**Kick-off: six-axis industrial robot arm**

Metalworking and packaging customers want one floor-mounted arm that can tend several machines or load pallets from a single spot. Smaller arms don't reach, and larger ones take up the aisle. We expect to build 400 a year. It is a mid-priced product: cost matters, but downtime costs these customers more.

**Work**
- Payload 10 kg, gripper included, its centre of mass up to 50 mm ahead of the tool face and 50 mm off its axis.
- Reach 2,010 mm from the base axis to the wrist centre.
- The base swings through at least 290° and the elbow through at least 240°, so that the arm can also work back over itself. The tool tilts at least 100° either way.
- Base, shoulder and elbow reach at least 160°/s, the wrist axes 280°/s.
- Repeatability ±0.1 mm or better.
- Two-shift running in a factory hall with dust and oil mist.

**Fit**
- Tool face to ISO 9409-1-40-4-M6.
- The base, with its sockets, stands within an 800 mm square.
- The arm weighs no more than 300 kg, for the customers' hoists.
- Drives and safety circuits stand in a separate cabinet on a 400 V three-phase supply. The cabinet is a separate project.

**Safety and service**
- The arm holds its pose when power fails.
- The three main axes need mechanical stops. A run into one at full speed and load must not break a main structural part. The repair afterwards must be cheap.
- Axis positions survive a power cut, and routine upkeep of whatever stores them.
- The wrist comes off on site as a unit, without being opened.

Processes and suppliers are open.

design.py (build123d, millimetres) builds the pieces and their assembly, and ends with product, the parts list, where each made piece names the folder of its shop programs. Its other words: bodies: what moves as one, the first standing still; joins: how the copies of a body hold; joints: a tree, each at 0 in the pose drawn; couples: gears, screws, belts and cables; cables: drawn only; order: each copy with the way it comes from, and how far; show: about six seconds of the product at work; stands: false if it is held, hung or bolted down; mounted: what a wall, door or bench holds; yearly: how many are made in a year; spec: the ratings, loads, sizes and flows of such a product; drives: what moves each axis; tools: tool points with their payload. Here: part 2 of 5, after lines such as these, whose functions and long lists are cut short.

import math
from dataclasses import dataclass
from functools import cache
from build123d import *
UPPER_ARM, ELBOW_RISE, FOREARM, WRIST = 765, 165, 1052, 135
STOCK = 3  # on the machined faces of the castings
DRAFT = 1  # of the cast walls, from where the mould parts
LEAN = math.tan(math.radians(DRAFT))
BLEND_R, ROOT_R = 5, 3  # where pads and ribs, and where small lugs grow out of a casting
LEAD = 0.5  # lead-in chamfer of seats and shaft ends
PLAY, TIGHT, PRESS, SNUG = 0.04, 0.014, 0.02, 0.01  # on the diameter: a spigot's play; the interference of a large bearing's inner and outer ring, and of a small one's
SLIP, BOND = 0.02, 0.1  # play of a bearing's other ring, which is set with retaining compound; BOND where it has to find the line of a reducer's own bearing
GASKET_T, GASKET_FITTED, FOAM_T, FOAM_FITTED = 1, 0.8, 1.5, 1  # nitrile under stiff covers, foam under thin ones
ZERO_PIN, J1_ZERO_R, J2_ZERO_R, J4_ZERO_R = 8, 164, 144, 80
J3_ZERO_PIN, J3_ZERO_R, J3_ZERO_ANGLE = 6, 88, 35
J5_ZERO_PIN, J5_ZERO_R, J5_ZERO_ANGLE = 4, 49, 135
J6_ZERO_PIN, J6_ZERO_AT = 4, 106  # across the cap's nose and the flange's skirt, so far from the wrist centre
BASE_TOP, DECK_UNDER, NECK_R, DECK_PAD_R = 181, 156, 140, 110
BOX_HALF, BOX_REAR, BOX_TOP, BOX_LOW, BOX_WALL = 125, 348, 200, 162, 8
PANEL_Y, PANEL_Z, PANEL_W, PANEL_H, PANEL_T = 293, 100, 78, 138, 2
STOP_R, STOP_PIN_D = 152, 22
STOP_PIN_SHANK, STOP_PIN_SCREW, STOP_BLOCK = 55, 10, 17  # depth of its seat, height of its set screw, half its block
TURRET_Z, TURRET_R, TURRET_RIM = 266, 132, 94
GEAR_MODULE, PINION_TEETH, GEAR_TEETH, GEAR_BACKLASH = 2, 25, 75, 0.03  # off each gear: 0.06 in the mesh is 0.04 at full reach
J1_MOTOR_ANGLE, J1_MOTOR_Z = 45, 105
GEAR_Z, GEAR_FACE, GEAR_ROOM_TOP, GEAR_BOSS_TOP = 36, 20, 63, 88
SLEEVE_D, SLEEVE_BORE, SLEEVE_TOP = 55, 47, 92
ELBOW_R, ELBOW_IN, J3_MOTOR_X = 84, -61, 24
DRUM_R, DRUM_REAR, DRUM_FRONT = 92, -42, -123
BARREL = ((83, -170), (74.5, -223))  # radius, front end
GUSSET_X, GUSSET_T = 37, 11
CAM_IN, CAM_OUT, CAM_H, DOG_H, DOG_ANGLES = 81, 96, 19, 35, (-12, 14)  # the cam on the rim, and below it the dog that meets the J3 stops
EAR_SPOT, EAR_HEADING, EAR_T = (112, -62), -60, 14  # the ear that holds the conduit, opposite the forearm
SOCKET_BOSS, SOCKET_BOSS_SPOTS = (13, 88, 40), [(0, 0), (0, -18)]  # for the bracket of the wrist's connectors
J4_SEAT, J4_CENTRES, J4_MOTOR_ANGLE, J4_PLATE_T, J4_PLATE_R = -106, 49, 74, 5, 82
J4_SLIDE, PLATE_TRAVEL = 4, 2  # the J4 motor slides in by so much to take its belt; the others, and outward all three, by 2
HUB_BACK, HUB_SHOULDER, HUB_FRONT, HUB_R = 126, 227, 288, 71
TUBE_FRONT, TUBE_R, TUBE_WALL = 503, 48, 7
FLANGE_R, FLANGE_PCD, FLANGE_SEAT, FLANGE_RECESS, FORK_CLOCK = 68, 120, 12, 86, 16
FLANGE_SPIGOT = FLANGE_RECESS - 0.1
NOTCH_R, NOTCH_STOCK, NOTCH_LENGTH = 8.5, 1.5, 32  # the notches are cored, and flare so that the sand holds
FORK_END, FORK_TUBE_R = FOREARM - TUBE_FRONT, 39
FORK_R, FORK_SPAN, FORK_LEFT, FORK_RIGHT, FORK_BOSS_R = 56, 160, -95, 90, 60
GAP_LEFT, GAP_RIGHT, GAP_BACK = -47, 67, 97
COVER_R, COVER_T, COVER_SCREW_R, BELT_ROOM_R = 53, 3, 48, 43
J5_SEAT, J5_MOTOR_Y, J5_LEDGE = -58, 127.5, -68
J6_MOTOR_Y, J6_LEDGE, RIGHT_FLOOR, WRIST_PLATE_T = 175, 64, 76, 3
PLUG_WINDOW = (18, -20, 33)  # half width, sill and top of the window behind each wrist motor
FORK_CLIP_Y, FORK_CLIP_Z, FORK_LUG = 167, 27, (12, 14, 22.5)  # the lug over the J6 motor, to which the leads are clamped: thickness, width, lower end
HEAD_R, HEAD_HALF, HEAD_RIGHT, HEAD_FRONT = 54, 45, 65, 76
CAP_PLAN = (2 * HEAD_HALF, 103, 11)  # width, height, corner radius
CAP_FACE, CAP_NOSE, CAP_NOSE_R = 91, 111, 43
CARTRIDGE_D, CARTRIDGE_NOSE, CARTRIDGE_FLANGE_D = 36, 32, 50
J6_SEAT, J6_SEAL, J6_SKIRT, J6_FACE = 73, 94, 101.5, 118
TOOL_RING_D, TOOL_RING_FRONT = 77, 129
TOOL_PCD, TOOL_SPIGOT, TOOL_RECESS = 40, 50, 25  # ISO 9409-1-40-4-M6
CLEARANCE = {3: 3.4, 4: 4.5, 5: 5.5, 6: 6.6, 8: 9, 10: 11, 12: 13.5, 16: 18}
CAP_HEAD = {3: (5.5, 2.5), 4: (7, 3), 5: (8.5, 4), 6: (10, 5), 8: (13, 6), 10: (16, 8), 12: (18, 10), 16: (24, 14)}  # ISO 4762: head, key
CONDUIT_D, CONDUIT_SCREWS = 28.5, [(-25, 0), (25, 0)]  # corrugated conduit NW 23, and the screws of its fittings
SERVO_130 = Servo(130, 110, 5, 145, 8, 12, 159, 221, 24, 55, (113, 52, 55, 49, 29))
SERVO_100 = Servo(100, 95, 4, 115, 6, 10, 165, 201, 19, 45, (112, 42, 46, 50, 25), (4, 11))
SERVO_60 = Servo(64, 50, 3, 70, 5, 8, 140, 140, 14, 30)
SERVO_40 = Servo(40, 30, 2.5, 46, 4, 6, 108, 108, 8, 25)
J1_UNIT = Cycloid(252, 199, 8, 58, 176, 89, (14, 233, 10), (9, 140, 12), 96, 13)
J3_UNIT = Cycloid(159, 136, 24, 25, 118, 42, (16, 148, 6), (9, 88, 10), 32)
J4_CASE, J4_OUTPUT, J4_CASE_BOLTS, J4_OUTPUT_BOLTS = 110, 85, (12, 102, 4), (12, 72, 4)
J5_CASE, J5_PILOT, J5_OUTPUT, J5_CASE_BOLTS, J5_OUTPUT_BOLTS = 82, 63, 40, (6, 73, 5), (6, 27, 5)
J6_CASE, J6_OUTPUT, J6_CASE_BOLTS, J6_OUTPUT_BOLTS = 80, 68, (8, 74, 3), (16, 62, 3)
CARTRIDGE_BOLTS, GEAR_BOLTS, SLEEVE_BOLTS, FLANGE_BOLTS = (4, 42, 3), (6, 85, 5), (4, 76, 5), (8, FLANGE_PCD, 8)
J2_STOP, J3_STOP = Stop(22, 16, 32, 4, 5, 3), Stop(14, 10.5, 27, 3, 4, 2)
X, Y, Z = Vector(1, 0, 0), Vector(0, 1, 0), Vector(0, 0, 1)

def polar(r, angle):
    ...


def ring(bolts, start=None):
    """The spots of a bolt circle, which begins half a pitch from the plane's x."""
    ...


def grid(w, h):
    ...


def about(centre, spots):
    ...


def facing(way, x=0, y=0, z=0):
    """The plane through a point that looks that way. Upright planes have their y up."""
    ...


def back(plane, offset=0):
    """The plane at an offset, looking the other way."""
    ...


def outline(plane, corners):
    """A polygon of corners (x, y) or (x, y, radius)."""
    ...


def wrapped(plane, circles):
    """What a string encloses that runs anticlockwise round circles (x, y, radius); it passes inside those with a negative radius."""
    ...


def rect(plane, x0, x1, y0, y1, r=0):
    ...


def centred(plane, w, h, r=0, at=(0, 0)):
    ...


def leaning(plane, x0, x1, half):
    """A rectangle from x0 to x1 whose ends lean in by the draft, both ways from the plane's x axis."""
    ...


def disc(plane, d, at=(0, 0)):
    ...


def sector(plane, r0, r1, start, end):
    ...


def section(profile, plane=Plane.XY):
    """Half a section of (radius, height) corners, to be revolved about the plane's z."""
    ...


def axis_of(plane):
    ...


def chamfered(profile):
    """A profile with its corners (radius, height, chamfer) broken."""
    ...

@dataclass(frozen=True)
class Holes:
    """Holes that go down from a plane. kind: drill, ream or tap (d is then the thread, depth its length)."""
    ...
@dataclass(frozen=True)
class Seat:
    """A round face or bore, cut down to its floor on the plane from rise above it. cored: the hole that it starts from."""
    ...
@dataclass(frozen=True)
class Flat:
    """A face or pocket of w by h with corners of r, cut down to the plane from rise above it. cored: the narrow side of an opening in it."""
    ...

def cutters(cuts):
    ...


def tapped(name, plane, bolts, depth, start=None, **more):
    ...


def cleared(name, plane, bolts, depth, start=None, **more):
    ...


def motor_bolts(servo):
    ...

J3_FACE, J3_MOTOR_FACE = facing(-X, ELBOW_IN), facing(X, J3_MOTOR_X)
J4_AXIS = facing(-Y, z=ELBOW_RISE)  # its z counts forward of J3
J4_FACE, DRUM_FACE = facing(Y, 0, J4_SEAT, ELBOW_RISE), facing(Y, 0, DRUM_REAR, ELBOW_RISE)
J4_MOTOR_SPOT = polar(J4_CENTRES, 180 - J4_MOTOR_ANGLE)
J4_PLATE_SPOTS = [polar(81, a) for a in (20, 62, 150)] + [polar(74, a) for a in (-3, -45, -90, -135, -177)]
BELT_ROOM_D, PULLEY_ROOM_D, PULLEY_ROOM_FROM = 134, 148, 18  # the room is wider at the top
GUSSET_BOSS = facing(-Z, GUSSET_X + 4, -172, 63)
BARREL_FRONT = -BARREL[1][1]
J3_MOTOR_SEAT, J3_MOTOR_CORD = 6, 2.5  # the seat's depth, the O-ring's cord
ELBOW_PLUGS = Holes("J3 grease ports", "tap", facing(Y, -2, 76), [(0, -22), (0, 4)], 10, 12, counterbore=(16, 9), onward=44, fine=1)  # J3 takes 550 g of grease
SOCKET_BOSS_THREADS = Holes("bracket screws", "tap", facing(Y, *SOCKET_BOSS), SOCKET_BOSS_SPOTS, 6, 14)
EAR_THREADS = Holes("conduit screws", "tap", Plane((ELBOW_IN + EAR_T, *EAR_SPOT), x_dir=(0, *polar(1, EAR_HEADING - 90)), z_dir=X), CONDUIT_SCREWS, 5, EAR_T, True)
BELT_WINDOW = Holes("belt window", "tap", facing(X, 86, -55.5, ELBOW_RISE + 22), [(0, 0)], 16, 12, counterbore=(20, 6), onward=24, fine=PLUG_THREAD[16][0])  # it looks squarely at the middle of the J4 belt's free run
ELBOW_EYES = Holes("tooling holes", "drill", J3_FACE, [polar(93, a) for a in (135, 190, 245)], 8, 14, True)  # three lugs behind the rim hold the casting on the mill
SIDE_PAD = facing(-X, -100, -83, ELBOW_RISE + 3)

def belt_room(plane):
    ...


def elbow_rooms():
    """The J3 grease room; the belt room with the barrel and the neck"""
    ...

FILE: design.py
@cache
def elbow_casting():
    with BuildPart() as elbow:
        with BuildPart() as body:
            extrude(wrapped(Plane.YZ, [(0, 0, ELBOW_R), (DRUM_REAR + STOCK + 55, 145, -55), (DRUM_REAR + STOCK, 270, 0), (DRUM_FRONT, 270, 0), (DRUM_FRONT + 150, 150, 150)]), 100, both=True)
            extrude(wrapped(Plane.XZ, [(ELBOW_IN - STOCK, -100, 0), (-42, -100, 0), (33, 90, 58), (0, ELBOW_RISE, DRUM_R), (ELBOW_IN - STOCK - 60, 62, -60)]), 150, both=True, mode=Mode.INTERSECT)
            fillet(body.edges().filter_by(lambda e: abs((e @ 0).X - (e @ 1).X) < 1e-3 or abs((e @ 0).Z - (e @ 1).Z) > 1e-3).filter_by(lambda e: abs((e @ 0).Z - (e @ 1).Z) > 1e-3 or e.geom_type != GeomType.LINE), 3)
            extrude(rect(J3_MOTOR_FACE.offset(STOCK), -56, 110, -70, 56, 12), 70, mode=Mode.SUBTRACT)  # room for the J3 motor
        extrude(centred(J3_MOTOR_FACE.offset(STOCK), 102, 102, 10), -42)
        fillet(elbow.edges(Select.NEW), ROOT_R)
        revolve(section([(0, -DRUM_FRONT - 25), (BARREL[0][0], -DRUM_FRONT - 25), (BARREL[0][0] + 3, -DRUM_FRONT - 5), (BARREL[0][0], -DRUM_FRONT + 6, 4), (BARREL[0][0], -BARREL[0][1], 3), (BARREL[1][0], -BARREL[0][1] + 3, 2), (BARREL[1][0], BARREL_FRONT + STOCK), (0, BARREL_FRONT + STOCK)], J4_AXIS), axis_of(J4_AXIS))
        for side in (1, -1):
            with BuildPart() as gusset:
                extrude(outline(Plane.YZ.offset(side * GUSSET_X), [(-88, 8), (-166, 84, 8), (-166, 110), (-88, 110)]), GUSSET_T / 2, both=True)
                fillet(gusset.edges().filter_by(lambda e: abs((e @ 0).X - (e @ 1).X) < 1e-3 and (e @ 0.5).Y < -90 and (e @ 0.5).Z < 109), 3)
            fillet(elbow.edges(Select.NEW), ROOT_R)
        extrude(rect(facing(-Y, 0, -110), -GUSSET_X, GUSSET_X, 80, 100), 54)  # web between the gussets
        extrude(outline(facing(-Y, 0, -62), [(-42, 240), (42, 240), (40, 269, 3), (-40, 269, 3)]), 58)  # pads for customer's fittings
        extrude(outline(facing(-Y, 0, -148), [(-42, 230), (42, 230), (40, 268, 3), (-40, 268, 3)]), 21)
        fillet(elbow.edges(Select.NEW), ROOT_R)
        extrude(wrapped(SOCKET_BOSS_THREADS.plane.offset(STOCK), [(*spot, 9) for spot in SOCKET_BOSS_SPOTS]), -48)
        fillet(elbow.edges(Select.NEW), ROOT_R)
        extrude([wrapped(J3_FACE, [(x, y, 10), (0.8 * x, 0.8 * y, 14)]) for x, y in ELBOW_EYES.spots], -ELBOW_EYES.depth)
        extrude(wrapped(EAR_THREADS.plane, [(*CONDUIT_SCREWS[1], 11), (*CONDUIT_SCREWS[0], 11), (2, -38, 11), (36, -22, 11)]), -EAR_T)
        extrude(centred(SIDE_PAD, 56, 50, 3), -20)
        fillet(elbow.edges(Select.NEW), ROOT_R)
        extrude(wrapped(J4_AXIS.offset(BARREL_FRONT + STOCK), [(0, -J4_ZERO_R, 10), (26, -66, 0), (-26, -66, 0)]), -30)  # J4 zero lug
        fillet(elbow.edges(Select.NEW), ROOT_R)
        extrude(wrapped(J4_AXIS.offset(BARREL_FRONT - 14), [(24, -84, 19), (52, -50, 0), (-4, -70, 0)]), -32)
        extrude(disc(GUSSET_BOSS, 18), -45)
        extrude(sector(J3_FACE, CAM_IN, CAM_OUT, DOG_ANGLES[1], 84), CAM_H)
        revolve(section([(CAM_IN, DOG_H), (CAM_OUT, DOG_H), (CAM_OUT, 0), (CAM_IN, CAM_IN - CAM_OUT)], J3_FACE.rotated((-DOG_ANGLES[0], 0, 0))), axis_of(J3_FACE), DOG_ANGLES[1] - DOG_ANGLES[0])
        add(elbow_rooms(), mode=Mode.SUBTRACT)
    return elbow.part


ELBOW_CUTS = [
    Seat("J3 face", J3_FACE, J3_UNIT.flange + 2, 36, 128),
    Seat("J3 case seat", J3_FACE.offset(-J3_UNIT.back - 2), J3_UNIT.spigot + PLAY, J3_UNIT.back + 2, 128, J3_UNIT.back + 2),
    tapped("J3 case screws", J3_FACE, J3_UNIT.case_bolts, 18),
    Flat("J3 motor face", J3_MOTOR_FACE, 106, 106, 12, STOCK),
    Seat("J3 motor seat", J3_MOTOR_FACE.offset(-J3_MOTOR_SEAT), SERVO_100.pilot + PLAY, J3_MOTOR_SEAT, 36, J3_MOTOR_SEAT),
    Seat("J3 seal seat", J3_MOTOR_FACE.offset(-16), 47, 10, 36, 10),
    tapped("J3 motor screws", J3_MOTOR_FACE, motor_bolts(SERVO_100), 14),
    Flat("drum face", DRUM_FACE.shift_origin((0, DRUM_REAR, ELBOW_RISE + 50)), 210, 130, 12, STOCK),
    Seat("plate face", DRUM_FACE, 2 * (J4_PLATE_R + J4_SLIDE) + 3, STOCK, BELT_ROOM_D),
    Seat("J4 case seat", J4_FACE, J4_CASE + PLAY, 12, 88, 12),
    tapped("J4 case screws", J4_FACE, J4_CASE_BOLTS, 14, through=True),
    Holes("plate screws", "tap", DRUM_FACE, J4_PLATE_SPOTS, 5, 13),
    Seat("barrel face", J4_AXIS.offset(BARREL_FRONT), 196, STOCK, 118),
    Seat("hub bearing seat", J4_AXIS.offset(BARREL_FRONT - 26), 125 - PRESS, 26, 118, 26),
    ELBOW_PLUGS,
    Flat("bracket face", SOCKET_BOSS_THREADS.plane.shift_origin(Vector(SOCKET_BOSS) + Z * SOCKET_BOSS_SPOTS[1][1] / 2), 24, 44, 9, STOCK),
    SOCKET_BOSS_THREADS,
    EAR_THREADS,
    BELT_WINDOW,
    ELBOW_EYES,
    Holes("J3 zero pin", "ream", J3_FACE.offset(CAM_H), [polar(J3_ZERO_R, J3_ZERO_ANGLE)], J3_ZERO_PIN, 12),
    Holes("cam screw", "tap", J3_FACE.offset(CAM_H), [polar(J3_ZERO_R, 2 * J3_ZERO_ANGLE)], 5, 10),
    Holes("J4 zero pin", "ream", J4_AXIS.offset(BARREL_FRONT), [(0, -J4_ZERO_R)], ZERO_PIN, 14),
    Holes("side pad screws", "tap", SIDE_PAD, grid(32, 28), 5, 10),
    Holes("tie screw", "tap", GUSSET_BOSS, [(0, 0)], 6, 10),
]


def make_elbow_housing():
    with BuildPart() as elbow:
        add(elbow_casting())
        add(cutters(ELBOW_CUTS), mode=Mode.SUBTRACT)
    return elbow.part


# ================================================================ forearm: hub and extension tube, along their z
TUBE_LENGTH, HUB_LENGTH = TUBE_FRONT - HUB_FRONT, HUB_FRONT - HUB_BACK
HUB_FLOOR, HUB_SEAT_D, J4_SLEEVE_BOLTS = 12, 100, (3, 38, 3)
HUB_COLLAR, HUB_COLLAR_T, HUB_LUG_R = HUB_SHOULDER - HUB_BACK, 12, 10
HUB_PROFILE = chamfered([(J4_OUTPUT / 2 + PLAY / 2, 0), (J4_OUTPUT / 2 + PLAY / 2, -3, LEAD), (46, -3, LEAD), (46, 60), (HUB_SEAT_D / 2 - 1, 68), ((HUB_SEAT_D - BOND) / 2, 71), ((HUB_SEAT_D - BOND) / 2, HUB_COLLAR),
                         (J4_ZERO_R + HUB_LUG_R + 0.5, HUB_COLLAR), (J4_ZERO_R + HUB_LUG_R + 0.5, HUB_COLLAR + HUB_COLLAR_T), (HUB_R, HUB_COLLAR + HUB_COLLAR_T),
                         (FLANGE_R, HUB_LENGTH, LEAD), (FLANGE_RECESS / 2, HUB_LENGTH, LEAD), (FLANGE_RECESS / 2, HUB_LENGTH - 8), (41, HUB_LENGTH - 10), (41, HUB_FLOOR), (13, HUB_FLOOR), (13, 0, LEAD)])
HUB_CUTS = [
    cleared("J4 output screws", facing(-Z), J4_OUTPUT_BOLTS, HUB_FLOOR),
    tapped("sleeve screws", facing(-Z), J4_SLEEVE_BOLTS, HUB_FLOOR, 0, through=True),
    tapped("flange screws", facing(Z, z=HUB_LENGTH), FLANGE_BOLTS, 21, 0),
    Holes("dowel", "ream", facing(Z, z=HUB_LENGTH), [polar(FLANGE_PCD / 2, 22.5)], 6, 9),
    Holes("J4 zero pin", "ream", facing(Z, z=HUB_COLLAR + HUB_COLLAR_T), [(0, -J4_ZERO_R)], ZERO_PIN, HUB_COLLAR_T, True),
]


def turned(profile, cuts=()):
    with BuildPart() as piece:
        revolve(section(profile), Axis.Z)
        if cuts:
            add(cutters(cuts), mode=Mode.SUBTRACT)
    return piece.part


def hub_collar(plane):
    """The collar's outline, with the zero lug."""
    return wrapped(plane, [(0, 0, HUB_R + 3), (-37, -98, -30), (0, -J4_ZERO_R, HUB_LUG_R), (37, -98, -30)])


def make_j4_hub():
    with BuildPart() as hub:
        add(turned(HUB_PROFILE, HUB_CUTS))
        extrude(hub_collar(Plane.XY), HUB_LENGTH, both=True, mode=Mode.INTERSECT)
    return hub.part


def notches(plane, start):
    """The cored notches for the screw heads round a flange, whose joint face is the plane."""
    return [wrapped(plane.offset(FLANGE_SEAT + NOTCH_STOCK), [(x, y, NOTCH_R), (1.3 * x, 1.3 * y, NOTCH_R + 2)]) for x, y in ring(FLANGE_BOLTS, start)]


def screw_seats(plane, start):
    return [Seat("screw seat", plane.offset(FLANGE_SEAT).shift_origin(plane.from_local_coords((*spot, FLANGE_SEAT))), CAP_HEAD[8][0] + 1.5, NOTCH_STOCK) for spot in ring(FLANGE_BOLTS, start)]


RECESS_DEPTH, TUBE_MOUTH_R = 6, 30  # the recess takes the fork's spigot


TUBE_BORE_R = TUBE_R - TUBE_WALL
TUBE_ROOM = [(0, -20), (TUBE_BORE_R - 4, -20), (TUBE_BORE_R - 4, 15), (TUBE_BORE_R, 35), (TUBE_BORE_R, TUBE_LENGTH - 40), (TUBE_MOUTH_R, TUBE_LENGTH - 22), (TUBE_MOUTH_R, TUBE_LENGTH + 20), (0, TUBE_LENGTH + 20)]


def raw_flange(plane, profile):
    """A tube as cast, from its flange's joint face on the plane; the mould parts on the plane's x and z, and the ends have draft in their stock."""
    across, end = Plane(plane.origin, x_dir=plane.z_dir, z_dir=plane.x_dir), profile[-1][1]
    with BuildPart() as tube:
        revolve(section([(0, -STOCK), (FLANGE_R, -STOCK), *profile, (0, end)], plane), axis_of(plane))
        extrude(leaning(across, -STOCK, end, FLANGE_R + 1), FLANGE_R + 1, both=True, mode=Mode.INTERSECT)
        with BuildPart():
            extrude(disc(plane, FLANGE_SPIGOT + 2 * STOCK), -5 - STOCK)
            extrude(leaning(across, -5 - STOCK, 10, FLANGE_R), FLANGE_R, both=True, mode=Mode.INTERSECT)
    return tube.part


@cache
def tube_skin():
    return raw_flange(Plane.XY, [(FLANGE_R, 18, 5), (TUBE_R, 33, 10), (TUBE_R, TUBE_LENGTH - 40, 14), (FLANGE_R, TUBE_LENGTH - 22, 10), (FLANGE_R, TUBE_LENGTH + STOCK)])


@cache
def tube_casting():
    with BuildPart() as tube:
        add(tube_skin())
        revolve(section(TUBE_ROOM), Axis.Z, mode=Mode.SUBTRACT)
        extrude(notches(facing(Z), 0), NOTCH_LENGTH, mode=Mode.SUBTRACT)
    return tube.part


TUBE_ENDS = [[(FLANGE_R + 1, 0), (FLANGE_SPIGOT / 2, 0), (FLANGE_SPIGOT / 2, -5, LEAD), (30, -5), (30, -10), (FLANGE_R + 1, -10)],
             [(FLANGE_R + 1, TUBE_LENGTH), (FLANGE_RECESS / 2, TUBE_LENGTH, LEAD), (FLANGE_RECESS / 2, TUBE_LENGTH - RECESS_DEPTH), (TUBE_MOUTH_R - 1, TUBE_LENGTH - RECESS_DEPTH), (TUBE_MOUTH_R - 1, TUBE_LENGTH + 10), (FLANGE_R + 1, TUBE_LENGTH + 10)]]
TUBE_CUTS = [
    *screw_seats(facing(Z), 0),
    cleared("flange screws", facing(-Z), FLANGE_BOLTS, FLANGE_SEAT, 0),
    Holes("rear dowel", "ream", facing(-Z), [polar(FLANGE_PCD / 2, -22.5)], 6, 9),
    tapped("fork screws", facing(Z, z=TUBE_LENGTH), FLANGE_BOLTS, 15.5, FORK_CLOCK),
    Holes("front dowel", "ream", facing(Z, z=TUBE_LENGTH), [polar(FLANGE_PCD / 2, FORK_CLOCK + 22.5)], 6, 9),
]


def make_extension_tube():
    with BuildPart() as tube:
        add(tube_casting())
        for end in TUBE_ENDS:
            revolve(section(chamfered(end)), Axis.Z, mode=Mode.SUBTRACT)
        add(cutters(TUBE_CUTS), mode=Mode.SUBTRACT)
    return tube.part


# ================================================================ wrist fork
FORK_FACE = facing(-Y, y=FORK_END)  # the joint face, looking into the fork
LEFT_FACE, RIGHT_FACE = facing(-X, FORK_LEFT, FORK_SPAN / 2), facing(X, FORK_RIGHT, FORK_SPAN / 2)
COVER_SPOTS = [(u * FORK_SPAN / 2, v * COVER_SCREW_R) for u in (-1, 0, 1) for v in (1, -1)] + [(u * (FORK_SPAN / 2 + COVER_SCREW_R), 0) for u in (1, -1)]
J5_FACE = facing(-X, J5_SEAT)
J5_PLATE_FACE = Plane((J5_LEDGE, J5_MOTOR_Y, 0), x_dir=Y, z_dir=-X)
J6_PLATE_FACE = Plane((J6_LEDGE, J6_MOTOR_Y, 0), x_dir=Y, z_dir=X)
WRIST_PLATE_SPOTS = [(-13, 33), (-13, -33)]
FORK_CLIP = Holes("harness clip screw", "tap", facing(-X, 0, FORK_CLIP_Y, FORK_CLIP_Z), [(0, 0)], 4, FORK_LUG[0], True)


def stadium(plane, r):
    """The outline of the cheeks, on a plane through their middle."""
    return wrapped(plane, [(-FORK_SPAN / 2, 0, r), (FORK_SPAN / 2, 0, r)])


@cache
def fork_rooms():
    """The tube with the motor room, and the belt room of each cheek with a window for one motor and one for the other's plugs"""
    half, sill, top = PLUG_WINDOW
    with BuildPart() as middle:
        revolve(section([(0, -20), (FORK_TUBE_R - 6, -20), (FORK_TUBE_R - 6, 290, 10), (FORK_R - 9, 312, 10), (FORK_R - 9, 385), (0, 385)], FORK_FACE.rotated((0, 90, 0))), axis_of(FORK_FACE))
        extrude(wrapped(Plane.YZ.offset(J5_LEDGE + 10), [(GAP_BACK + 11, -45, 5), (FORK_SPAN, 0, 50), (GAP_BACK + 11, 45, 5)]), J6_LEDGE - J5_LEDGE - 20)
        thick, wide, low = FORK_LUG
        extrude(outline(Plane.YZ, [(FORK_CLIP_Y + side * half_width, z, r) for side, half_width, z, r in ((-1, wide / 2, low, 4), (1, wide / 2, low, 4), (1, wide, FORK_R, 0), (-1, wide, FORK_R, 0))]), thick, mode=Mode.SUBTRACT)
    with BuildPart() as left:
        extrude(stadium(facing(-X, J5_LEDGE - STOCK, FORK_SPAN / 2), BELT_ROOM_R), 40)
        extrude(wrapped(Plane.YZ.offset(J5_SEAT - STOCK), [(0, 0, BELT_ROOM_R), (GAP_BACK - 46, 0, BELT_ROOM_R)]), -20)
        extrude([rect(Plane.YZ.offset(-50), J5_MOTOR_Y - 23, J5_MOTOR_Y + 23, -23, 27, 6), rect(Plane.YZ.offset(-50), J6_MOTOR_Y - half, J6_MOTOR_Y + half, sill, top, 10), disc(Plane.YZ.offset(GAP_LEFT + 5), 55)], -30)
    with BuildPart() as right:
        extrude(stadium(facing(X, RIGHT_FLOOR, FORK_SPAN / 2), BELT_ROOM_R), 30)
        extrude(disc(Plane.YZ.offset(J6_LEDGE + STOCK), 2 * BELT_ROOM_R, (FORK_SPAN, 0)), 20)
        extrude([rect(Plane.YZ.offset(45), J6_MOTOR_Y - 23, J6_MOTOR_Y + 23, -23, 27, 9), rect(Plane.YZ.offset(45), J5_MOTOR_Y - half, J5_MOTOR_Y + half, sill, top, 10), disc(Plane.YZ.offset(GAP_RIGHT - 5), 55)], 35)
    return middle.part, left.part, right.part


@cache
def fork_skin():
    gap = rect(Plane.XY, GAP_LEFT, GAP_RIGHT, -100, GAP_BACK, 5)
    with BuildPart() as fork:
        extrude(stadium(LEFT_FACE.offset(STOCK), FORK_R), -(FORK_RIGHT - FORK_LEFT + 2 * STOCK))
        extrude([gap, -gap], 80, taper=-DRAFT, mode=Mode.SUBTRACT)
        fillet(fork.edges().filter_by(lambda e: all(GAP_LEFT - 2 < (e @ t).X < GAP_RIGHT + 2 and math.hypot(min((e @ t).Y, 0), (e @ t).Z) > FORK_R - 1e-3 and (e @ t).Y < GAP_BACK + 2 for t in (0, 0.5, 1))), 2)
        with BuildPart():  # pad in the gap's right corner
            pad = rect(Plane.XY, GAP_RIGHT - 6, GAP_RIGHT + 5, 0, GAP_BACK + 10)
            extrude([pad, -pad], FORK_R, taper=DRAFT)
            extrude(outline(Plane.YZ, [(GAP_BACK + 5, 2 - FORK_R), (GAP_BACK + 5, FORK_R - 2), (GAP_BACK - 22, 30, 12), (GAP_BACK - 24, 0), (GAP_BACK - 22, -30, 12)]), FORK_RIGHT, mode=Mode.INTERSECT)
        add(raw_flange(FORK_FACE, [(FLANGE_R, 17, 5), (FORK_TUBE_R, 36, 20), (FORK_TUBE_R, 284, 10), (FORK_R - 3, 308, 16), (FORK_R - 3, 385)]))
        fillet(fork.edges(Select.NEW), ROOT_R)
        revolve(section([(0, -88), (FORK_R - 1, -88), (FORK_BOSS_R, -78, 8), (FORK_BOSS_R, GAP_LEFT - 3, 2), (FORK_R - 3, GAP_LEFT - 1.5), (0, GAP_LEFT - 1.5)], Plane.YZ), Axis.X)  # boss round the J5 reducer
    return fork.part


@cache
def fork_casting():
    with BuildPart() as fork:
        add(fork_skin())
        extrude(notches(FORK_FACE, FORK_CLOCK), NOTCH_LENGTH, mode=Mode.SUBTRACT)
        add(fork_rooms(), mode=Mode.SUBTRACT)
    return fork.part


FORK_SPIGOT = chamfered([(FLANGE_R + 1, 0), (FLANGE_SPIGOT / 2, 0), (FLANGE_SPIGOT / 2, -5, LEAD), (30, -5), (30, -10), (FLANGE_R + 1, -10)])

FORK_CUTS = [
    Flat("left cover face", LEFT_FACE, FORK_SPAN + 2 * FORK_R + 4, 2 * FORK_R + 4, 40, STOCK),
    Holes("left cover screws", "tap", LEFT_FACE, COVER_SPOTS, 3, 8),
    Seat("J5 case face", J5_FACE, J5_CASE + 2, STOCK, 55),
    Seat("J5 case seat", J5_FACE.offset(J5_SEAT - GAP_LEFT - 1), J5_PILOT + PLAY, GAP_LEFT - J5_SEAT + 1, 55, GAP_LEFT - J5_SEAT + 1),
    tapped("J5 case screws", J5_FACE, J5_CASE_BOLTS, GAP_LEFT - J5_SEAT, through=True),
    Flat("J5 plate face", J5_PLATE_FACE, 52, 82, 6, STOCK),
    Holes("J5 plate screws", "tap", J5_PLATE_FACE, WRIST_PLATE_SPOTS, 4, 10, True),
    Flat("right cover face", RIGHT_FACE, FORK_SPAN + 2 * FORK_R + 4, 2 * FORK_R + 4, 40, STOCK),
    Holes("right cover screws", "tap", RIGHT_FACE, COVER_SPOTS, 3, 8),
    Seat("head bearing seat", facing(X, RIGHT_FLOOR - 7), 65 - PRESS, 7, 55, 7),
    Seat("head bearing relief", facing(X, GAP_RIGHT - 1), J5_PILOT + PLAY, RIGHT_FLOOR - GAP_RIGHT - 6, 55),  # the boring head passes it to finish both seats in line
    Holes("J5 zero pin", "ream", facing(X, FORK_RIGHT), [polar(J5_ZERO_R, J5_ZERO_ANGLE)], J5_ZERO_PIN, FORK_RIGHT - GAP_RIGHT, True),
    Seat("J6 plate face", facing(X, J6_LEDGE, FORK_SPAN), 2 * BELT_ROOM_R - 1, STOCK),
    Holes("J6 plate screws", "tap", J6_PLATE_FACE, WRIST_PLATE_SPOTS, 4, 10, True),
    FORK_CLIP,
    *screw_seats(FORK_FACE, FORK_CLOCK),
    cleared("flange screws", back(FORK_FACE), FLANGE_BOLTS, FLANGE_SEAT, -FORK_CLOCK),
    Holes("dowel", "ream", back(FORK_FACE), [polar(FLANGE_PCD / 2, -FORK_CLOCK - 22.5)], 6, 9),
]


def make_wrist_fork():
    with BuildPart() as fork:
        add(fork_casting())
        revolve(section(FORK_SPIGOT, FORK_FACE), axis_of(FORK_FACE), mode=Mode.SUBTRACT)
        add(cutters(FORK_CUTS), mode=Mode.SUBTRACT)
    return fork.part


COVER_HOLES = Holes("screws", "drill", Plane.XY.offset(COVER_T), COVER_SPOTS, CLEARANCE[3], COVER_T, True, countersink=6.8)


def make_wrist_cover():
    with BuildPart() as cover:
        extrude(stadium(Plane.XY, COVER_R), COVER_T)
        add(COVER_HOLES.solids(), mode=Mode.SUBTRACT)
    return cover.part


# ================================================================ tilting head, its cap and the tool flange
J6_AXIS = facing(-Y)
HEAD_SIDE, HEAD_FACE = facing(X, HEAD_RIGHT), J6_AXIS.offset(HEAD_FRONT)
CAP_SPOTS, CAP_DOWELS = grid(73, 84), [(-39, -31), (39, -31)]
CAP_DOWEL_HOLE = 4.05  # the J6 case centres the cap, and the two dowels only clock it
J5_RECESS, HEAD_WALL = -41, -30
# The mitre gears run in 200 g of semi-fluid grease, filled and drained behind the head; the J5 output's face gets flange sealant
HEAD_PLUGS = [Holes("grease port", "tap", Plane((10, *polar(HEAD_R, angle)), x_dir=X, z_dir=(0, *polar(1, angle))), [(0, 0)], 8, 8.5, True, fine=1) for angle in (50, -50)]


@cache
def head_room():
    """The gear room"""
    with BuildPart() as room:
        revolve(section([(0, HEAD_WALL + STOCK), (HEAD_R - 8, HEAD_WALL + STOCK, 6), (HEAD_R - 8, 42, 6), (14, 42), (14, 80), (0, 80)], Plane.YZ), Axis.X)
        extrude(disc(J6_AXIS, 28), 90)
    return room.part


@cache
def head_skin():
    """The mould parts through both axes."""
    left, right, front = -HEAD_HALF - STOCK, HEAD_RIGHT + STOCK, HEAD_FRONT + STOCK
    w, h, r = CAP_PLAN
    with BuildPart() as head:
        extrude(disc(Plane.YZ, 2 * HEAD_R), front, both=True)
        with BuildPart():
            extrude(outline(J6_AXIS.offset(8), [(u * (w - abs(v) * h * LEAN) / 2, v * h / 2, abs(v) * r) for u, v in ((1, 0), (1, 1), (-1, 1), (-1, 0), (-1, -1), (1, -1))]), front - 8)
            extrude(leaning(Plane.YZ, -front, 0, HEAD_R), w, both=True, mode=Mode.INTERSECT)
        fillet(head.edges(Select.NEW), BLEND_R)
        extrude(leaning(Plane.XZ, left, right, HEAD_R + 1), 2 * front, both=True, mode=Mode.INTERSECT)
    return head.part


@cache
def head_casting():
    return head_skin() - head_room()


HEAD_CUTS = [
    Seat("left face", facing(-X, -HEAD_HALF), 2 * (HEAD_R + BLEND_R + 2), STOCK),
    Seat("J5 output seat", facing(-X, J5_RECESS), J5_OUTPUT + PLAY, HEAD_HALF + J5_RECESS, 0, HEAD_HALF + J5_RECESS),
    cleared("J5 output screws", facing(-X, J5_RECESS), J5_OUTPUT_BOLTS, HEAD_WALL - J5_RECESS + STOCK),
    Seat("right face", HEAD_SIDE, 2 * HEAD_R + 4, STOCK, 28),
    Seat("cross cartridge bore", facing(X, 38), CARTRIDGE_D, HEAD_RIGHT - 38, 28, HEAD_RIGHT - 38),
    Seat("J5 screw face", facing(X, HEAD_WALL), CARTRIDGE_D - 0.2, STOCK),
    tapped("cross cartridge screws", HEAD_SIDE, CARTRIDGE_BOLTS, 10),
    Flat("front face", HEAD_FACE, 2 * HEAD_HALF + 10, 2 * HEAD_R + 10, 12, STOCK),
    Seat("J6 case seat", J6_AXIS.offset(J6_SEAT), J6_CASE + PLAY, HEAD_FRONT - J6_SEAT, 28, HEAD_FRONT - J6_SEAT),
    Seat("front cartridge face", J6_AXIS.offset(HEAD_RIGHT), CARTRIDGE_FLANGE_D + 1, J6_SEAT - HEAD_RIGHT, 28),
    Seat("front cartridge bore", J6_AXIS.offset(38), CARTRIDGE_D, HEAD_RIGHT - 38, 28, HEAD_RIGHT - 38),
    tapped("front cartridge screws", J6_AXIS.offset(HEAD_RIGHT), CARTRIDGE_BOLTS, 10),
    tapped("J6 case screws", J6_AXIS.offset(J6_SEAT), J6_CASE_BOLTS, 10),
    Holes("cap screws", "tap", HEAD_FACE, CAP_SPOTS, 4, 11),
    Holes("cap dowels", "ream", HEAD_FACE, CAP_DOWELS, 4, 7),
    Holes("J5 zero pin", "ream", HEAD_SIDE, [polar(J5_ZERO_R, J5_ZERO_ANGLE)], J5_ZERO_PIN, 8),
    *HEAD_PLUGS,
]


def make_head():
    with BuildPart() as head:
        add(head_casting())
        add(cutters(HEAD_CUTS), mode=Mode.SUBTRACT)
    return head.part


CAP_T, CAP_H, CAP_SEAL = CAP_FACE - HEAD_FRONT, CAP_NOSE - HEAD_FRONT, J6_SEAL - HEAD_FRONT
CAP_PROFILE = chamfered([(J6_CASE / 2 + PLAY / 2, 0, LEAD), (66, 0), (66, CAP_T - 6), (60, CAP_T), (CAP_NOSE_R + 1.5, CAP_T), (CAP_NOSE_R + 1, CAP_T + 0.5), (CAP_NOSE_R, CAP_H, 2), (39.5, CAP_H, LEAD),
                         (39.5, CAP_SEAL + 8), (39, CAP_SEAL + 7), (39, CAP_SEAL), (35.5, CAP_SEAL), (35.5, 10), (J6_CASE / 2 + PLAY / 2, 10)])
CAP_CUTS = [Holes("screws", "drill", Plane.XY.offset(CAP_T - 4.5), CAP_SPOTS, CLEARANCE[4], CAP_T - 4.5, True, (8, 4.5)),
            Holes("dowels", "ream", Plane.XY.offset(CAP_T), CAP_DOWELS, CAP_DOWEL_HOLE, CAP_T, True),
            Holes("J6 zero pin", "ream", facing(X, CAP_NOSE_R + 0.5, 0, J6_ZERO_AT - HEAD_FRONT), [(0, 0)], J6_ZERO_PIN, 5, True)]


def make_head_cap():
    with BuildPart() as cap:
        revolve(section(CAP_PROFILE), Axis.Z)
        extrude(centred(Plane.XY, *CAP_PLAN), CAP_H, mode=Mode.INTERSECT)
        add(cutters(CAP_CUTS), mode=Mode.SUBTRACT)
    return cap.part


TOOL_T, TOOL_H, TOOL_SKIRT = TOOL_RING_FRONT - J6_FACE, WRIST - J6_FACE, J6_SKIRT - J6_FACE
TOOL_PROFILE = chamfered([(0, 0), (J6_OUTPUT / 2 + PLAY / 2, 0), (J6_OUTPUT / 2 + PLAY / 2, -6), (J6_OUTPUT / 2 + 0.25, -7), (J6_OUTPUT / 2 + 0.25, TOOL_SKIRT, LEAD), (TOOL_RING_D / 2, TOOL_SKIRT, LEAD),
                          (TOOL_RING_D / 2, TOOL_T, 1.5), (TOOL_SPIGOT / 2, TOOL_T), (TOOL_SPIGOT / 2, TOOL_H, LEAD), (TOOL_RECESS / 2, TOOL_H, LEAD), (TOOL_RECESS / 2, TOOL_H - 8), (0, TOOL_H - 8)])
TOOL_CUTS = [cleared("J6 output screws", Plane.XY.offset(TOOL_T - 3.5), J6_OUTPUT_BOLTS, TOOL_T - 3.5, counterbore=(6, 3.5)),
             tapped("tool screws", Plane.XY.offset(TOOL_H), (4, TOOL_PCD, 6), 10),
             Holes("tool dowel", "ream", Plane.XY.offset(TOOL_H), [(0, -TOOL_PCD / 2)], 6, 8),
             Holes("J6 zero pin", "ream", facing(X, TOOL_RING_D / 2, 0, J6_ZERO_AT - J6_FACE), [(0, 0)], J6_ZERO_PIN, 5, True)]


def make_tool_flange():
    return turned(TOOL_PROFILE, TOOL_CUTS)


# ================================================================ J1 stop pin; J1 gearing and sleeve
def tooth_flank(module, teeth, backlash):
    """Points (radius, half angle of the tooth in degrees) up one involute flank of 20 degrees."""
    pitch, base = module * teeth / 2, module * teeth / 2 * math.cos(math.radians(20))
    involute = lambda r: math.tan(a := math.acos(min(base / r, 1))) - a
    low, tip = max(base, pitch - 1.25 * module), pitch + module
    radii = [low + (tip - low) * (k / 4) ** 1.5 for k in range(5)]
    return [(r, math.degrees((math.pi * module / 2 - backlash) / (2 * pitch) + involute(pitch) - involute(r))) for r in radii]


def spur_gaps(plane, module, teeth):
    """The spaces between a spur gear's teeth, one of which is centred on the plane's x."""
    flank, root, half = tooth_flank(module, teeth, GEAR_BACKLASH), module * (teeth / 2 - 1.25), 180 / teeth
    edges = []
    for side in (1, -1):
        points = [polar(r, side * (half - a)) for r, a in flank]
        foot, out = polar(root, side * (half - flank[0][1])), polar(flank[-1][0] + 1, side * (half - flank[-1][1]))
        edges += [Edge.make_spline([Vector(p) for p in points]), Edge.make_line(points[-1], out)] + ([Edge.make_line(foot, points[0])] if flank[0][0] > root else [])
    gap = Face(Wire([*edges, Edge.make_line(foot, (foot[0], -foot[1])), Edge.make_line(out, (out[0], -out[1]))]))
    return [plane * Rot(0, 0, (2 * k + 1) * half) * gap for k in range(teeth)]


GEAR_TIP, PINION_TIP = (GEAR_MODULE * (teeth + 2) / 2 for teeth in (GEAR_TEETH, PINION_TEETH))
GEAR_PILOT, GEAR_JOURNAL, GEAR_SHOULDER = 4, 70, GEAR_ROOM_TOP - GEAR_Z
GEAR_PROFILE = chamfered([(J1_UNIT.hub / 2 + PLAY / 2, 0, LEAD), (GEAR_TIP, 0, LEAD), (GEAR_TIP, GEAR_FACE, LEAD), (37.5, GEAR_FACE), (37.5, GEAR_SHOULDER), ((GEAR_JOURNAL + TIGHT) / 2, GEAR_SHOULDER), ((GEAR_JOURNAL + TIGHT) / 2, GEAR_SHOULDER + 10, LEAD),
                          (30, GEAR_SHOULDER + 10, LEAD), (30, GEAR_PILOT, LEAD), (J1_UNIT.hub / 2 + PLAY / 2, GEAR_PILOT)])
GEAR_CUTS = [cleared("screws", facing(-Z, z=GEAR_PILOT), GEAR_BOLTS, GEAR_FACE - GEAR_PILOT)]


def make_j1_centre_gear():
    with BuildPart() as gear:
        add(turned(GEAR_PROFILE, GEAR_CUTS))
        extrude(spur_gaps(Plane.XY, GEAR_MODULE, GEAR_TEETH), GEAR_FACE, dir=Z, mode=Mode.SUBTRACT)
    return gear.part


KEYS = {24: (8, 7, 32, 4), 19: (6, 6, 28, 3.5), 14: (5, 5, 22, 3), 10: (3, 3, 8, 1.8), 8: (3, 3, 16, 1.8)}  # DIN 6885 by shaft: width, height, length, depth in the shaft; 40-frame servos are sold with the 3 x 3 key
COLLAR = 8  # a motor shaft's shoulder, from the flange
PINION_END, PINION_FACE, PINION_WASHER = J1_MOTOR_Z - GEAR_Z + 2, GEAR_FACE + 4, 58
PINION_PROFILE = chamfered([(SERVO_130.shaft / 2, COLLAR, LEAD), (20, COLLAR, 1), (20, PINION_END - PINION_FACE), (PINION_TIP, PINION_END - PINION_FACE, LEAD), (PINION_TIP, PINION_END, LEAD), (16.5, PINION_END, LEAD), (16.5, PINION_WASHER), (SERVO_130.shaft / 2, PINION_WASHER)])


def key_top(shaft):
    _, h, _, sunk = KEYS[shaft]
    return shaft / 2 + h - sunk


def keyway(shaft, z):
    """The section of a hub's keyway to DIN 6885."""
    return rect(Plane.XY.offset(z), 0, key_top(shaft) + 0.3, -KEYS[shaft][0] / 2, KEYS[shaft][0] / 2)


def keyseat(shaft, end):
    """The slot in a shaft for a key that reaches up to end."""
    w, _, length, sunk = KEYS[shaft]
    return Flat("keyseat", facing(X, shaft / 2 - sunk, 0, end - length / 2), w, length, w / 2, sunk)


def make_j1_pinion():
    with BuildPart() as pinion:
        revolve(section(PINION_PROFILE), Axis.Z)
        extrude(spur_gaps(Plane.XY.offset(PINION_END - PINION_FACE), GEAR_MODULE, PINION_TEETH), PINION_FACE, dir=Z, mode=Mode.SUBTRACT)
        extrude(keyway(SERVO_130.shaft, 0), PINION_END, mode=Mode.SUBTRACT)
    return pinion.part


SLEEVE_FLANGE, SLEEVE_LENGTH = 6, TURRET_Z + SLEEVE_TOP - DECK_UNDER
J1_SLEEVE_PROFILE = chamfered([(SLEEVE_BORE / 2, -SLEEVE_FLANGE, 2), (45, -SLEEVE_FLANGE, LEAD), (45, 0, LEAD), (SLEEVE_D / 2 - PLAY / 2, 0), (SLEEVE_D / 2 - PLAY / 2, SLEEVE_LENGTH, 1), (SLEEVE_BORE / 2, SLEEVE_LENGTH, 1.5)])
J1_SLEEVE_CUTS = [cleared("screws", facing(-Z, z=-SLEEVE_FLANGE), SLEEVE_BOLTS, SLEEVE_FLANGE)]


def make_j1_sleeve():
    return turned(J1_SLEEVE_PROFILE, J1_SLEEVE_CUTS)


# The drive's peak of 2450 N m puts 16.1 kN on the pin, 44 below its seat: 680 MPa, under the 750 at which tempered 42CrMo4 yields.
# A run into the stop at full speed and reach brings 700 J: the pin takes them by bending 30 degrees at 1320 N m, and is then changed.
# That is 30 to 42 kN, at most 160 MPa in the base's lug, so the casting stays whole.
STOP_PIN_L, STOP_PIN_SEAM, STOP_PIN_R, STOP_PIN_FLAT = 64, (20, 21.5, 0.6), (STOP_PIN_D - PLAY) / 2, 10.2  # the seam: from, to, depth
STOP_PIN_PROFILE = chamfered([(0, -STOP_PIN_SHANK), (STOP_PIN_R, -STOP_PIN_SHANK, 1), (STOP_PIN_R, STOP_PIN_L, 1.5), (0, STOP_PIN_L)])
STOP_PIN_CUTS = [Flat("set screw flat", facing(Y, 0, STOP_PIN_FLAT, -STOP_PIN_SCREW), 20, 8, 3, 1)]


def outer_groove(r, start, end, depth):
    return section([(r - depth, start), (r + 1, start), (r + 1, end), (r - depth, end)])


def grooved(part, *grooves):
    with BuildPart() as piece:
        add(part)
        for groove_section in grooves:
            revolve(groove_section, Axis.Z, mode=Mode.SUBTRACT)
    return piece.part


def make_stop_pin():
    return grooved(turned(STOP_PIN_PROFILE, STOP_PIN_CUTS), outer_groove(STOP_PIN_R, *STOP_PIN_SEAM))


# ================================================================ stops of J2 and J3
def stop_profile(stop):
    hole = CLEARANCE[stop.screw] / 2
    return [(hole, 0), (stop.d / 2, 0), (stop.d / 2, stop.length), (stop.bore / 2, stop.length), (stop.bore / 2, stop.floor), (hole, stop.floor)]


def make_j2_stop_sleeve():
    return turned(stop_profile(J2_STOP))


def make_j3_stop_sleeve():
    return turned(stop_profile(J3_STOP))


def stop_buffer(stop):
    """It is pushed in until it stands on the screw's head."""
    r, foot, tip = stop.bore / 2 + 0.1, stop.floor + stop.screw, stop.length + stop.proud
    return turned(chamfered([(0, foot), (r, foot, 1), (r, tip, 1), (0, tip)]))


# ================================================================ belt drives: HTD 5M, 9 wide
BELT_PITCH, BELT_W, BELT_BACK, PITCH_LINE, GROOVE_W, GROOVE_DEPTH = 5, 9, 1.7, 0.57, 3.2, 2.15


@dataclass(frozen=True)
class Pulley:
    teeth: int
    rim: tuple  # where the teeth begin (at the flange) and end
    flange: float
    hub: tuple  # radius, end
    bore: list
    shaft: int = 0  # the diameter of a keyed shaft
    holes: tuple = ()  # for radial screws

    @property
    def r(self):
        return round(self.teeth * BELT_PITCH / (2 * math.pi) - PITCH_LINE, 2)

    @property
    def profile(self):
        start, end = self.rim
        under = start - 1.2
        hub = [(self.hub[0], self.hub[1], LEAD), (self.hub[0], under)] if self.hub else []
        return chamfered([*hub, (self.flange, under, 0.3), (self.flange, start, 0.3), (self.r, start), (self.r, end, 0.3), *self.bore])


def radial(r, angle, z):
    """The plane that touches a cylinder about z."""
    return facing(Vector(polar(1, angle)), *polar(r, angle), z)


def key_screw(thread, r, z, shaft):
    """The set screw that bears on a hub's key."""
    return Holes("set screw", "tap", radial(r, 0, z), [(0, 0)], thread, r - key_top(shaft), True)


# Each hub has a key and a screw; J4's hollow input is too thin for a key, and takes three sunk screws.
END_SCREW, END_WASHER, END_GAP, END_BOSS_R, END_RECESS_R = 4, (4.3, 12, 1), 0.5, 6.4, 7  # an end screw draws its hub against a shoulder, and its washer stays clear of the shaft
WRIST_PULLEY_HUB, WRIST_PULLEY_FLOOR, J4_PULLEY_FLOOR, J4_PULLEY_SCREW = 12.5, 3, -3, -10
J4_PULLEY_HOLES = tuple(Holes("screw", "drill", radial(25, angle, J4_PULLEY_SCREW), [(0, 0)], CLEARANCE[3], 6.5, True, countersink=7.4) for angle in (0, 120, 240))
J4_MOTOR_PULLEY = Pulley(20, (13, 24), 18, (15, 3.5), [(7, 24, LEAD), (7, 3.5, LEAD)], SERVO_60.shaft, (key_screw(4, 15, 7.8, SERVO_60.shaft),))
J4_PULLEY = Pulley(32, (0, 11), 28, (25, -17), [(15, 11, LEAD), (15, J4_PULLEY_FLOOR), (19 + PLAY / 2, J4_PULLEY_FLOOR), (19 + PLAY / 2, -17, LEAD)], holes=J4_PULLEY_HOLES)
WRIST_MOTOR_PULLEY = Pulley(16, (14, 25), 14.5, (11, 5), [(4, 25, LEAD), (4, 5, LEAD)], SERVO_40.shaft, (key_screw(3, 11, 9, SERVO_40.shaft),))
WRIST_PULLEY = Pulley(20, (0, 11.5), 17, (), [(END_BOSS_R, 11.5), (END_BOSS_R, WRIST_PULLEY_HUB), (5, WRIST_PULLEY_HUB, 0.3), (5, WRIST_PULLEY_FLOOR), (END_RECESS_R, WRIST_PULLEY_FLOOR), (END_RECESS_R, -1.2, LEAD)], 10)


def groove(plane, r):
    """A tooth space on the plane's x, in a rim of radius r."""
    return wrapped(plane, [(r - GROOVE_DEPTH + GROOVE_W / 2, 0, GROOVE_W / 2), (r + 2, 0, GROOVE_W / 2)])


def toothed(pulley):
    with BuildPart() as piece:
        revolve(section(pulley.profile), Axis.Z)
        extrude([Rot(0, 0, k * 360 / pulley.teeth) * groove(Plane.XY.offset(pulley.rim[0] + 0.3), pulley.r) for k in range(pulley.teeth)], 12, mode=Mode.SUBTRACT)
        if pulley.shaft:
            extrude(keyway(pulley.shaft, 0), 30, both=True, mode=Mode.SUBTRACT)
        if pulley.holes:
            add(cutters(pulley.holes), mode=Mode.SUBTRACT)
    return piece.part


def make_j4_motor_pulley():
    return toothed(J4_MOTOR_PULLEY)


def make_j4_pulley():
    return toothed(J4_PULLEY)


def make_wrist_motor_pulley():
    return toothed(WRIST_MOTOR_PULLEY)


def make_wrist_pulley():
    return toothed(WRIST_PULLEY)


def belt(driven, driver, centres):
    """A closed belt round a pulley on the origin and one along x."""
    with BuildPart() as loop:
        extrude(wrapped(Plane.XY, [(0, 0, driven.r + BELT_BACK), (centres, 0, driver.r + BELT_BACK)]), BELT_W)
        extrude(wrapped(Plane.XY, [(0, 0, driven.r), (centres, 0, driver.r)]), BELT_W, mode=Mode.SUBTRACT)
        lean = math.asin((driven.r - driver.r) / centres)
        spots = [(x, side * (driven.r / math.cos(lean) - x * math.tan(lean) - 0.4)) for x in range(20, int(centres) - 9, BELT_PITCH) for side in (1, -1)]
        extrude([disc(Plane.XY, 3, spot) for spot in spots], BELT_W)  # teeth on the free runs only
    return loop.part


# The J4 motor goes in with the belt hung on its pulley and its plate slid in; through the hatch the belt is led onto the large pulley, and seen to mesh.
# A spring balance then draws the motor out with 140 N while the plate is screwed down. Plucked through the elbow's window, the free run sounds 450 Hz at its 70 N.
J4_PLATE_WAIST, HATCH, J4_COVER, J4_COVER_T = -10, (50, 8), (63, 14), 4  # hatch and cover: radius, upper edge
J4_COVER_SPOTS = [polar(57, a) for a in (5, -45, -90, -135, 175)]
ENTRY, ENTRY_OPENING, ENTRY_SCREWS = (44, 24, 16), (22, 16, 6), [(-17, 0), (17, 0)]  # the opening passes a plug beside three leads
J4_PLATE_CUTS = [
    Holes("motor screws", "drill", facing(-Z), [(J4_MOTOR_SPOT[0] + u, v - J4_MOTOR_SPOT[1]) for u, v in ring(motor_bolts(SERVO_60))], CLEARANCE[5], J4_PLATE_T, True, countersink=11.3),
    Holes("cover screws", "tap", facing(Z, z=J4_PLATE_T), J4_COVER_SPOTS, 4, J4_PLATE_T, True),
]
ENTRY_THREADS = Holes("entry screws", "tap", facing(Z, z=J4_COVER_T), ENTRY_SCREWS, 4, J4_COVER_T, True)


def cut_round(r, top):
    """A round with its top cut off."""
    with BuildSketch() as plan:
        Circle(r)
        add(rect(Plane.XY, -100, 100, top, 100), mode=Mode.SUBTRACT)
        fillet(plan.vertices().filter_by(lambda v: abs(v.Y - top) < 1e-6), 4)
    return plan.sketch


def j4_plate_outline(inset=0):
    with BuildSketch() as plan:
        Circle(DRUM_R - 1 - inset)
        add(rect(Plane.XY, -100, 100, J4_PLATE_WAIST + inset, 100), mode=Mode.INTERSECT)
        Circle(J4_PLATE_R - inset)
    return plan.sketch


def j4_plate_blank():
    with BuildSketch() as blank:
        add(j4_plate_outline())
        add([disc(Plane.XY, SERVO_60.pilot + 0.4, J4_MOTOR_SPOT), cut_round(*HATCH)], mode=Mode.SUBTRACT)
        with Locations(*about((0, (J4_SLIDE - PLATE_TRAVEL) / 2), J4_PLATE_SPOTS)):
            SlotCenterToCenter(J4_SLIDE + PLATE_TRAVEL, CLEARANCE[5], rotation=90, mode=Mode.SUBTRACT)
    return blank.sketch


def make_j4_motor_plate():
    with BuildPart() as plate:
        extrude(j4_plate_blank(), J4_PLATE_T)
        add(cutters(J4_PLATE_CUTS), mode=Mode.SUBTRACT)
    return plate.part


def gasket(outside, opening, spots, thread, thickness):
    with BuildPart() as sheet:
        extrude(outside, thickness)
        extrude([*opening.faces(), *(disc(Plane.XY, CLEARANCE[thread], spot) for spot in spots)], thickness, mode=Mode.SUBTRACT)
    return sheet.part


def make_j4_gasket():
    return gasket(j4_plate_outline(PLATE_TRAVEL / 2), belt_room(Plane.XY), J4_PLATE_SPOTS, 5, GASKET_T)


def j4_cover_blank():
    with BuildSketch() as blank:
        add(cut_round(*J4_COVER))
        add([centred(Plane.XY, *ENTRY_OPENING), *(disc(Plane.XY, CLEARANCE[4], spot) for spot in J4_COVER_SPOTS)], mode=Mode.SUBTRACT)
    return blank.sketch


def make_j4_cover():
    with BuildPart() as cover:
        extrude(j4_cover_blank(), J4_COVER_T)
        add(ENTRY_THREADS.solids(), mode=Mode.SUBTRACT)
    return cover.part


def make_j4_cover_gasket():
    return gasket(cut_round(*J4_COVER), cut_round(*HATCH), J4_COVER_SPOTS, 4, FOAM_T)


def make_wrist_motor_plate():
    with BuildPart() as plate:
        with BuildSketch():
            add(outline(Plane.XY, [(-22, -39, 4), (-3, -39, 4), (21, -20, 5), (21, 20, 5), (-3, 39, 4), (-22, 39, 4)]))
            Circle(SERVO_40.pilot / 2 + 0.2, mode=Mode.SUBTRACT)
            with Locations(*ring(motor_bolts(SERVO_40))):
                Circle(CLEARANCE[4] / 2, mode=Mode.SUBTRACT)
            with Locations(*WRIST_PLATE_SPOTS):
                SlotCenterToCenter(2 * PLATE_TRAVEL, CLEARANCE[4], mode=Mode.SUBTRACT)
        extrude(amount=WRIST_PLATE_T)
    return plate.part


def make_cover_gasket():
    return gasket(stadium(Plane.XY, COVER_R), stadium(Plane.XY, BELT_ROOM_R), COVER_SPOTS, 3, GASKET_T)


SLEEVE_COLLAR = 3
J4_SLEEVE_PROFILE = chamfered([(10.5, -92, 1), (12.7, -92, LEAD), (12.7, -HUB_FLOOR - 2), (12.95, -HUB_FLOOR), (12.95, 0), (24, 0, LEAD), (24, SLEEVE_COLLAR, LEAD), (10.5, SLEEVE_COLLAR, 1.5)])
J4_SLEEVE_HOLES = cleared("screws", Plane.XY.offset(SLEEVE_COLLAR), J4_SLEEVE_BOLTS, SLEEVE_COLLAR, 0)


def make_j4_sleeve():
    return turned(J4_SLEEVE_PROFILE, [J4_SLEEVE_HOLES])


# ================================================================ bevel drive of J6: two like cartridges, measured from the wrist centre
MITRE_MODULE, MITRE_TEETH, MITRE_BACK, MITRE_SCREW, MITRE_BACKLASH = 1.5, 20, 30, 25.5, 0.1
SHAFT_D, SHAFT_BEARING, SHAFT_SEAL = 10, (10, 22, 6), (13, 19, 3)
SHAFT_END = RIGHT_FLOOR + WRIST_PULLEY_HUB - WRIST_PULLEY_FLOOR - END_GAP
SHAFT_KEYS = (MITRE_SCREW + KEYS[SHAFT_D][2] / 2, SHAFT_END - 0.7)
# The bearing at the gear is bonded in and locates the shaft; the other floats, 0.2 off its shoulder.
CARTRIDGE_R, CARTRIDGE_SEAT, CARTRIDGE_FLANGE_R = (CARTRIDGE_D - PLAY) / 2, (SHAFT_BEARING[1] + SLIP) / 2, (CARTRIDGE_FLANGE_D - BOND) / 2
CARTRIDGE_SHOULDER, CARTRIDGE_GROOVE = RIGHT_FLOOR - SHAFT_BEARING[2] - 0.2, (56, 58.8, 1.6)
SEAL_FLOOR = CARTRIDGE_SHOULDER - SHAFT_SEAL[2] - 0.5
CARTRIDGE_PROFILE = chamfered([(CARTRIDGE_SEAT, CARTRIDGE_NOSE, LEAD), (CARTRIDGE_R, CARTRIDGE_NOSE, 1), (CARTRIDGE_R, HEAD_RIGHT), (CARTRIDGE_FLANGE_R, HEAD_RIGHT, LEAD), (CARTRIDGE_FLANGE_R, RIGHT_FLOOR, LEAD),
                               (CARTRIDGE_SEAT, RIGHT_FLOOR, LEAD), (CARTRIDGE_SEAT, CARTRIDGE_SHOULDER), (SHAFT_SEAL[1] / 2, CARTRIDGE_SHOULDER, 0.3), (SHAFT_SEAL[1] / 2, SEAL_FLOOR), (8.5, SEAL_FLOOR),
                               (8.5, CARTRIDGE_NOSE + 6), (CARTRIDGE_SEAT, CARTRIDGE_NOSE + 6)])
CARTRIDGE_CUTS = [cleared("screws", Plane.XY.offset(RIGHT_FLOOR - 3.5), CARTRIDGE_BOLTS, RIGHT_FLOOR - 3.5 - HEAD_RIGHT, counterbore=(6, 3.5))]
SHAFT_SLIDE, SHAFT_JOURNAL = (SHAFT_D - PLAY / 2) / 2, (SHAFT_D + SNUG) / 2
SHAFT_PROFILE = chamfered([(0, 15), (SHAFT_SLIDE, 15, LEAD), (SHAFT_SLIDE, CARTRIDGE_NOSE), (SHAFT_JOURNAL, CARTRIDGE_NOSE + LEAD), (SHAFT_JOURNAL, CARTRIDGE_NOSE + 6), (SHAFT_SEAL[0] / 2, CARTRIDGE_NOSE + 6), (SHAFT_SEAL[0] / 2, RIGHT_FLOOR - 6, 0.3),
                           (SHAFT_JOURNAL, RIGHT_FLOOR - 6), (SHAFT_JOURNAL, RIGHT_FLOOR - LEAD), (SHAFT_SLIDE, RIGHT_FLOOR), (SHAFT_SLIDE, SHAFT_END, LEAD), (0, SHAFT_END)])
SHAFT_THREAD = Holes("end screw", "tap", Plane.XY.offset(SHAFT_END), [(0, 0)], END_SCREW, 8)
SHAFT_CUTS = [*(keyseat(SHAFT_D, end) for end in SHAFT_KEYS), SHAFT_THREAD]
MITRE_THREAD = key_screw(4, 12, MITRE_SCREW, SHAFT_D)
SHIM_PROFILE = [(SHAFT_D / 2 + 0.05, MITRE_BACK), (6.8, MITRE_BACK), (6.8, CARTRIDGE_NOSE), (SHAFT_D / 2 + 0.05, CARTRIDGE_NOSE)]


def make_bevel_cartridge():
    return grooved(turned(CARTRIDGE_PROFILE, CARTRIDGE_CUTS), outer_groove(CARTRIDGE_R, *CARTRIDGE_GROOVE))


def make_bevel_shaft():
    return turned(SHAFT_PROFILE, SHAFT_CUTS)


def make_bevel_shim():
    return turned(SHIM_PROFILE)


@cache
def mitre_gear():
    """A stock mitre gear, with the apex of its cone on the origin."""
    pitch = MITRE_MODULE * MITRE_TEETH / 2
    cone = pitch * math.sqrt(2)
    heel = Plane((pitch, 0, pitch), x_dir=(1, 0, -1), z_dir=(1, 0, 1))
    involute = tooth_flank(MITRE_MODULE, MITRE_TEETH * math.sqrt(2), MITRE_BACKLASH)
    flank = [(cone - 2.6, involute[0][1] * 1.04), *involute]
    points = [(Vector(polar(r, side * a * 0.96)) - Vector(cone, 0)) for side in (1, -1) for r, a in flank[::side]]
    tooth = Solid.make_loft([Wire.make_polygon([heel.from_local_coords(p) * size for p in points]) for size in (1, 0.72)], ruled=True)
    root = heel.from_local_coords((-1.3 * MITRE_MODULE, 0))
    with BuildPart() as gear:
        revolve(section([(SHAFT_D / 2, 14), (8, 14), (root.X * 0.71, root.Z * 0.71), (root.X * 1.01, root.Z * 1.01), (12, 18.5), (12, MITRE_BACK), (SHAFT_D / 2, MITRE_BACK)]), Axis.Z)
        add([Rot(0, 0, k * 360 / MITRE_TEETH) * tooth for k in range(MITRE_TEETH)])
        extrude(keyway(SHAFT_D, 0), MITRE_BACK, mode=Mode.SUBTRACT)
        add(MITRE_THREAD.solids(), mode=Mode.SUBTRACT)
    return gear.part


# ================================================================ side panel; connector plate, harness fittings and the encoders' battery
SOCKET_SPOTS, SOCKET_WINDOW, SOCKET_SCREWS = [(-70, 0), (-10, 0)], (35, 82), grid(32, 103)  # bulkhead housings of size 16B
BRACKET_X, BRACKET_T, BRACKET_R, BRACKET_W, BRACKET_FRONT, BRACKET_FOOT = -74, 4, 4, 116, 34, 28  # it holds cells and board up to the side panel's opening
BRACKET_BACK, BRACKET_SCREWS = PANEL_Y - BOX_REAR - GASKET_FITTED, [(-18, 42), (-18, -42)]
BOARD_SPOT, BOARD_SIZE, BOARD_T, BOARD_SCREWS, BOARD_HOLE, STANDOFF = (0, 32), (56, 44), 1.6, grid(48, 36), 3.2, 12
BOARD_PLUGS = {"J1": (-10, 15), "J2": (10, 15), "J3": (0, -14)}  # JST PH: the two cells, and the lead to the encoders
CELL_SPOTS, CELL_D, CELL_L = [(11, -52), (-11, -52)], 14.5, 49.5  # ER14505 at its largest, standing; each snaps straight out through the opening
HOLDER_T, HOLDER_SCREWS = 2, [(0, 8), (0, 42)]

CELL_AXIS = HOLDER_T + 4 + CELL_D / 2  # two webs keep the cell 4 off the screws' heads
EARTH_SPOT = (-40, -66)
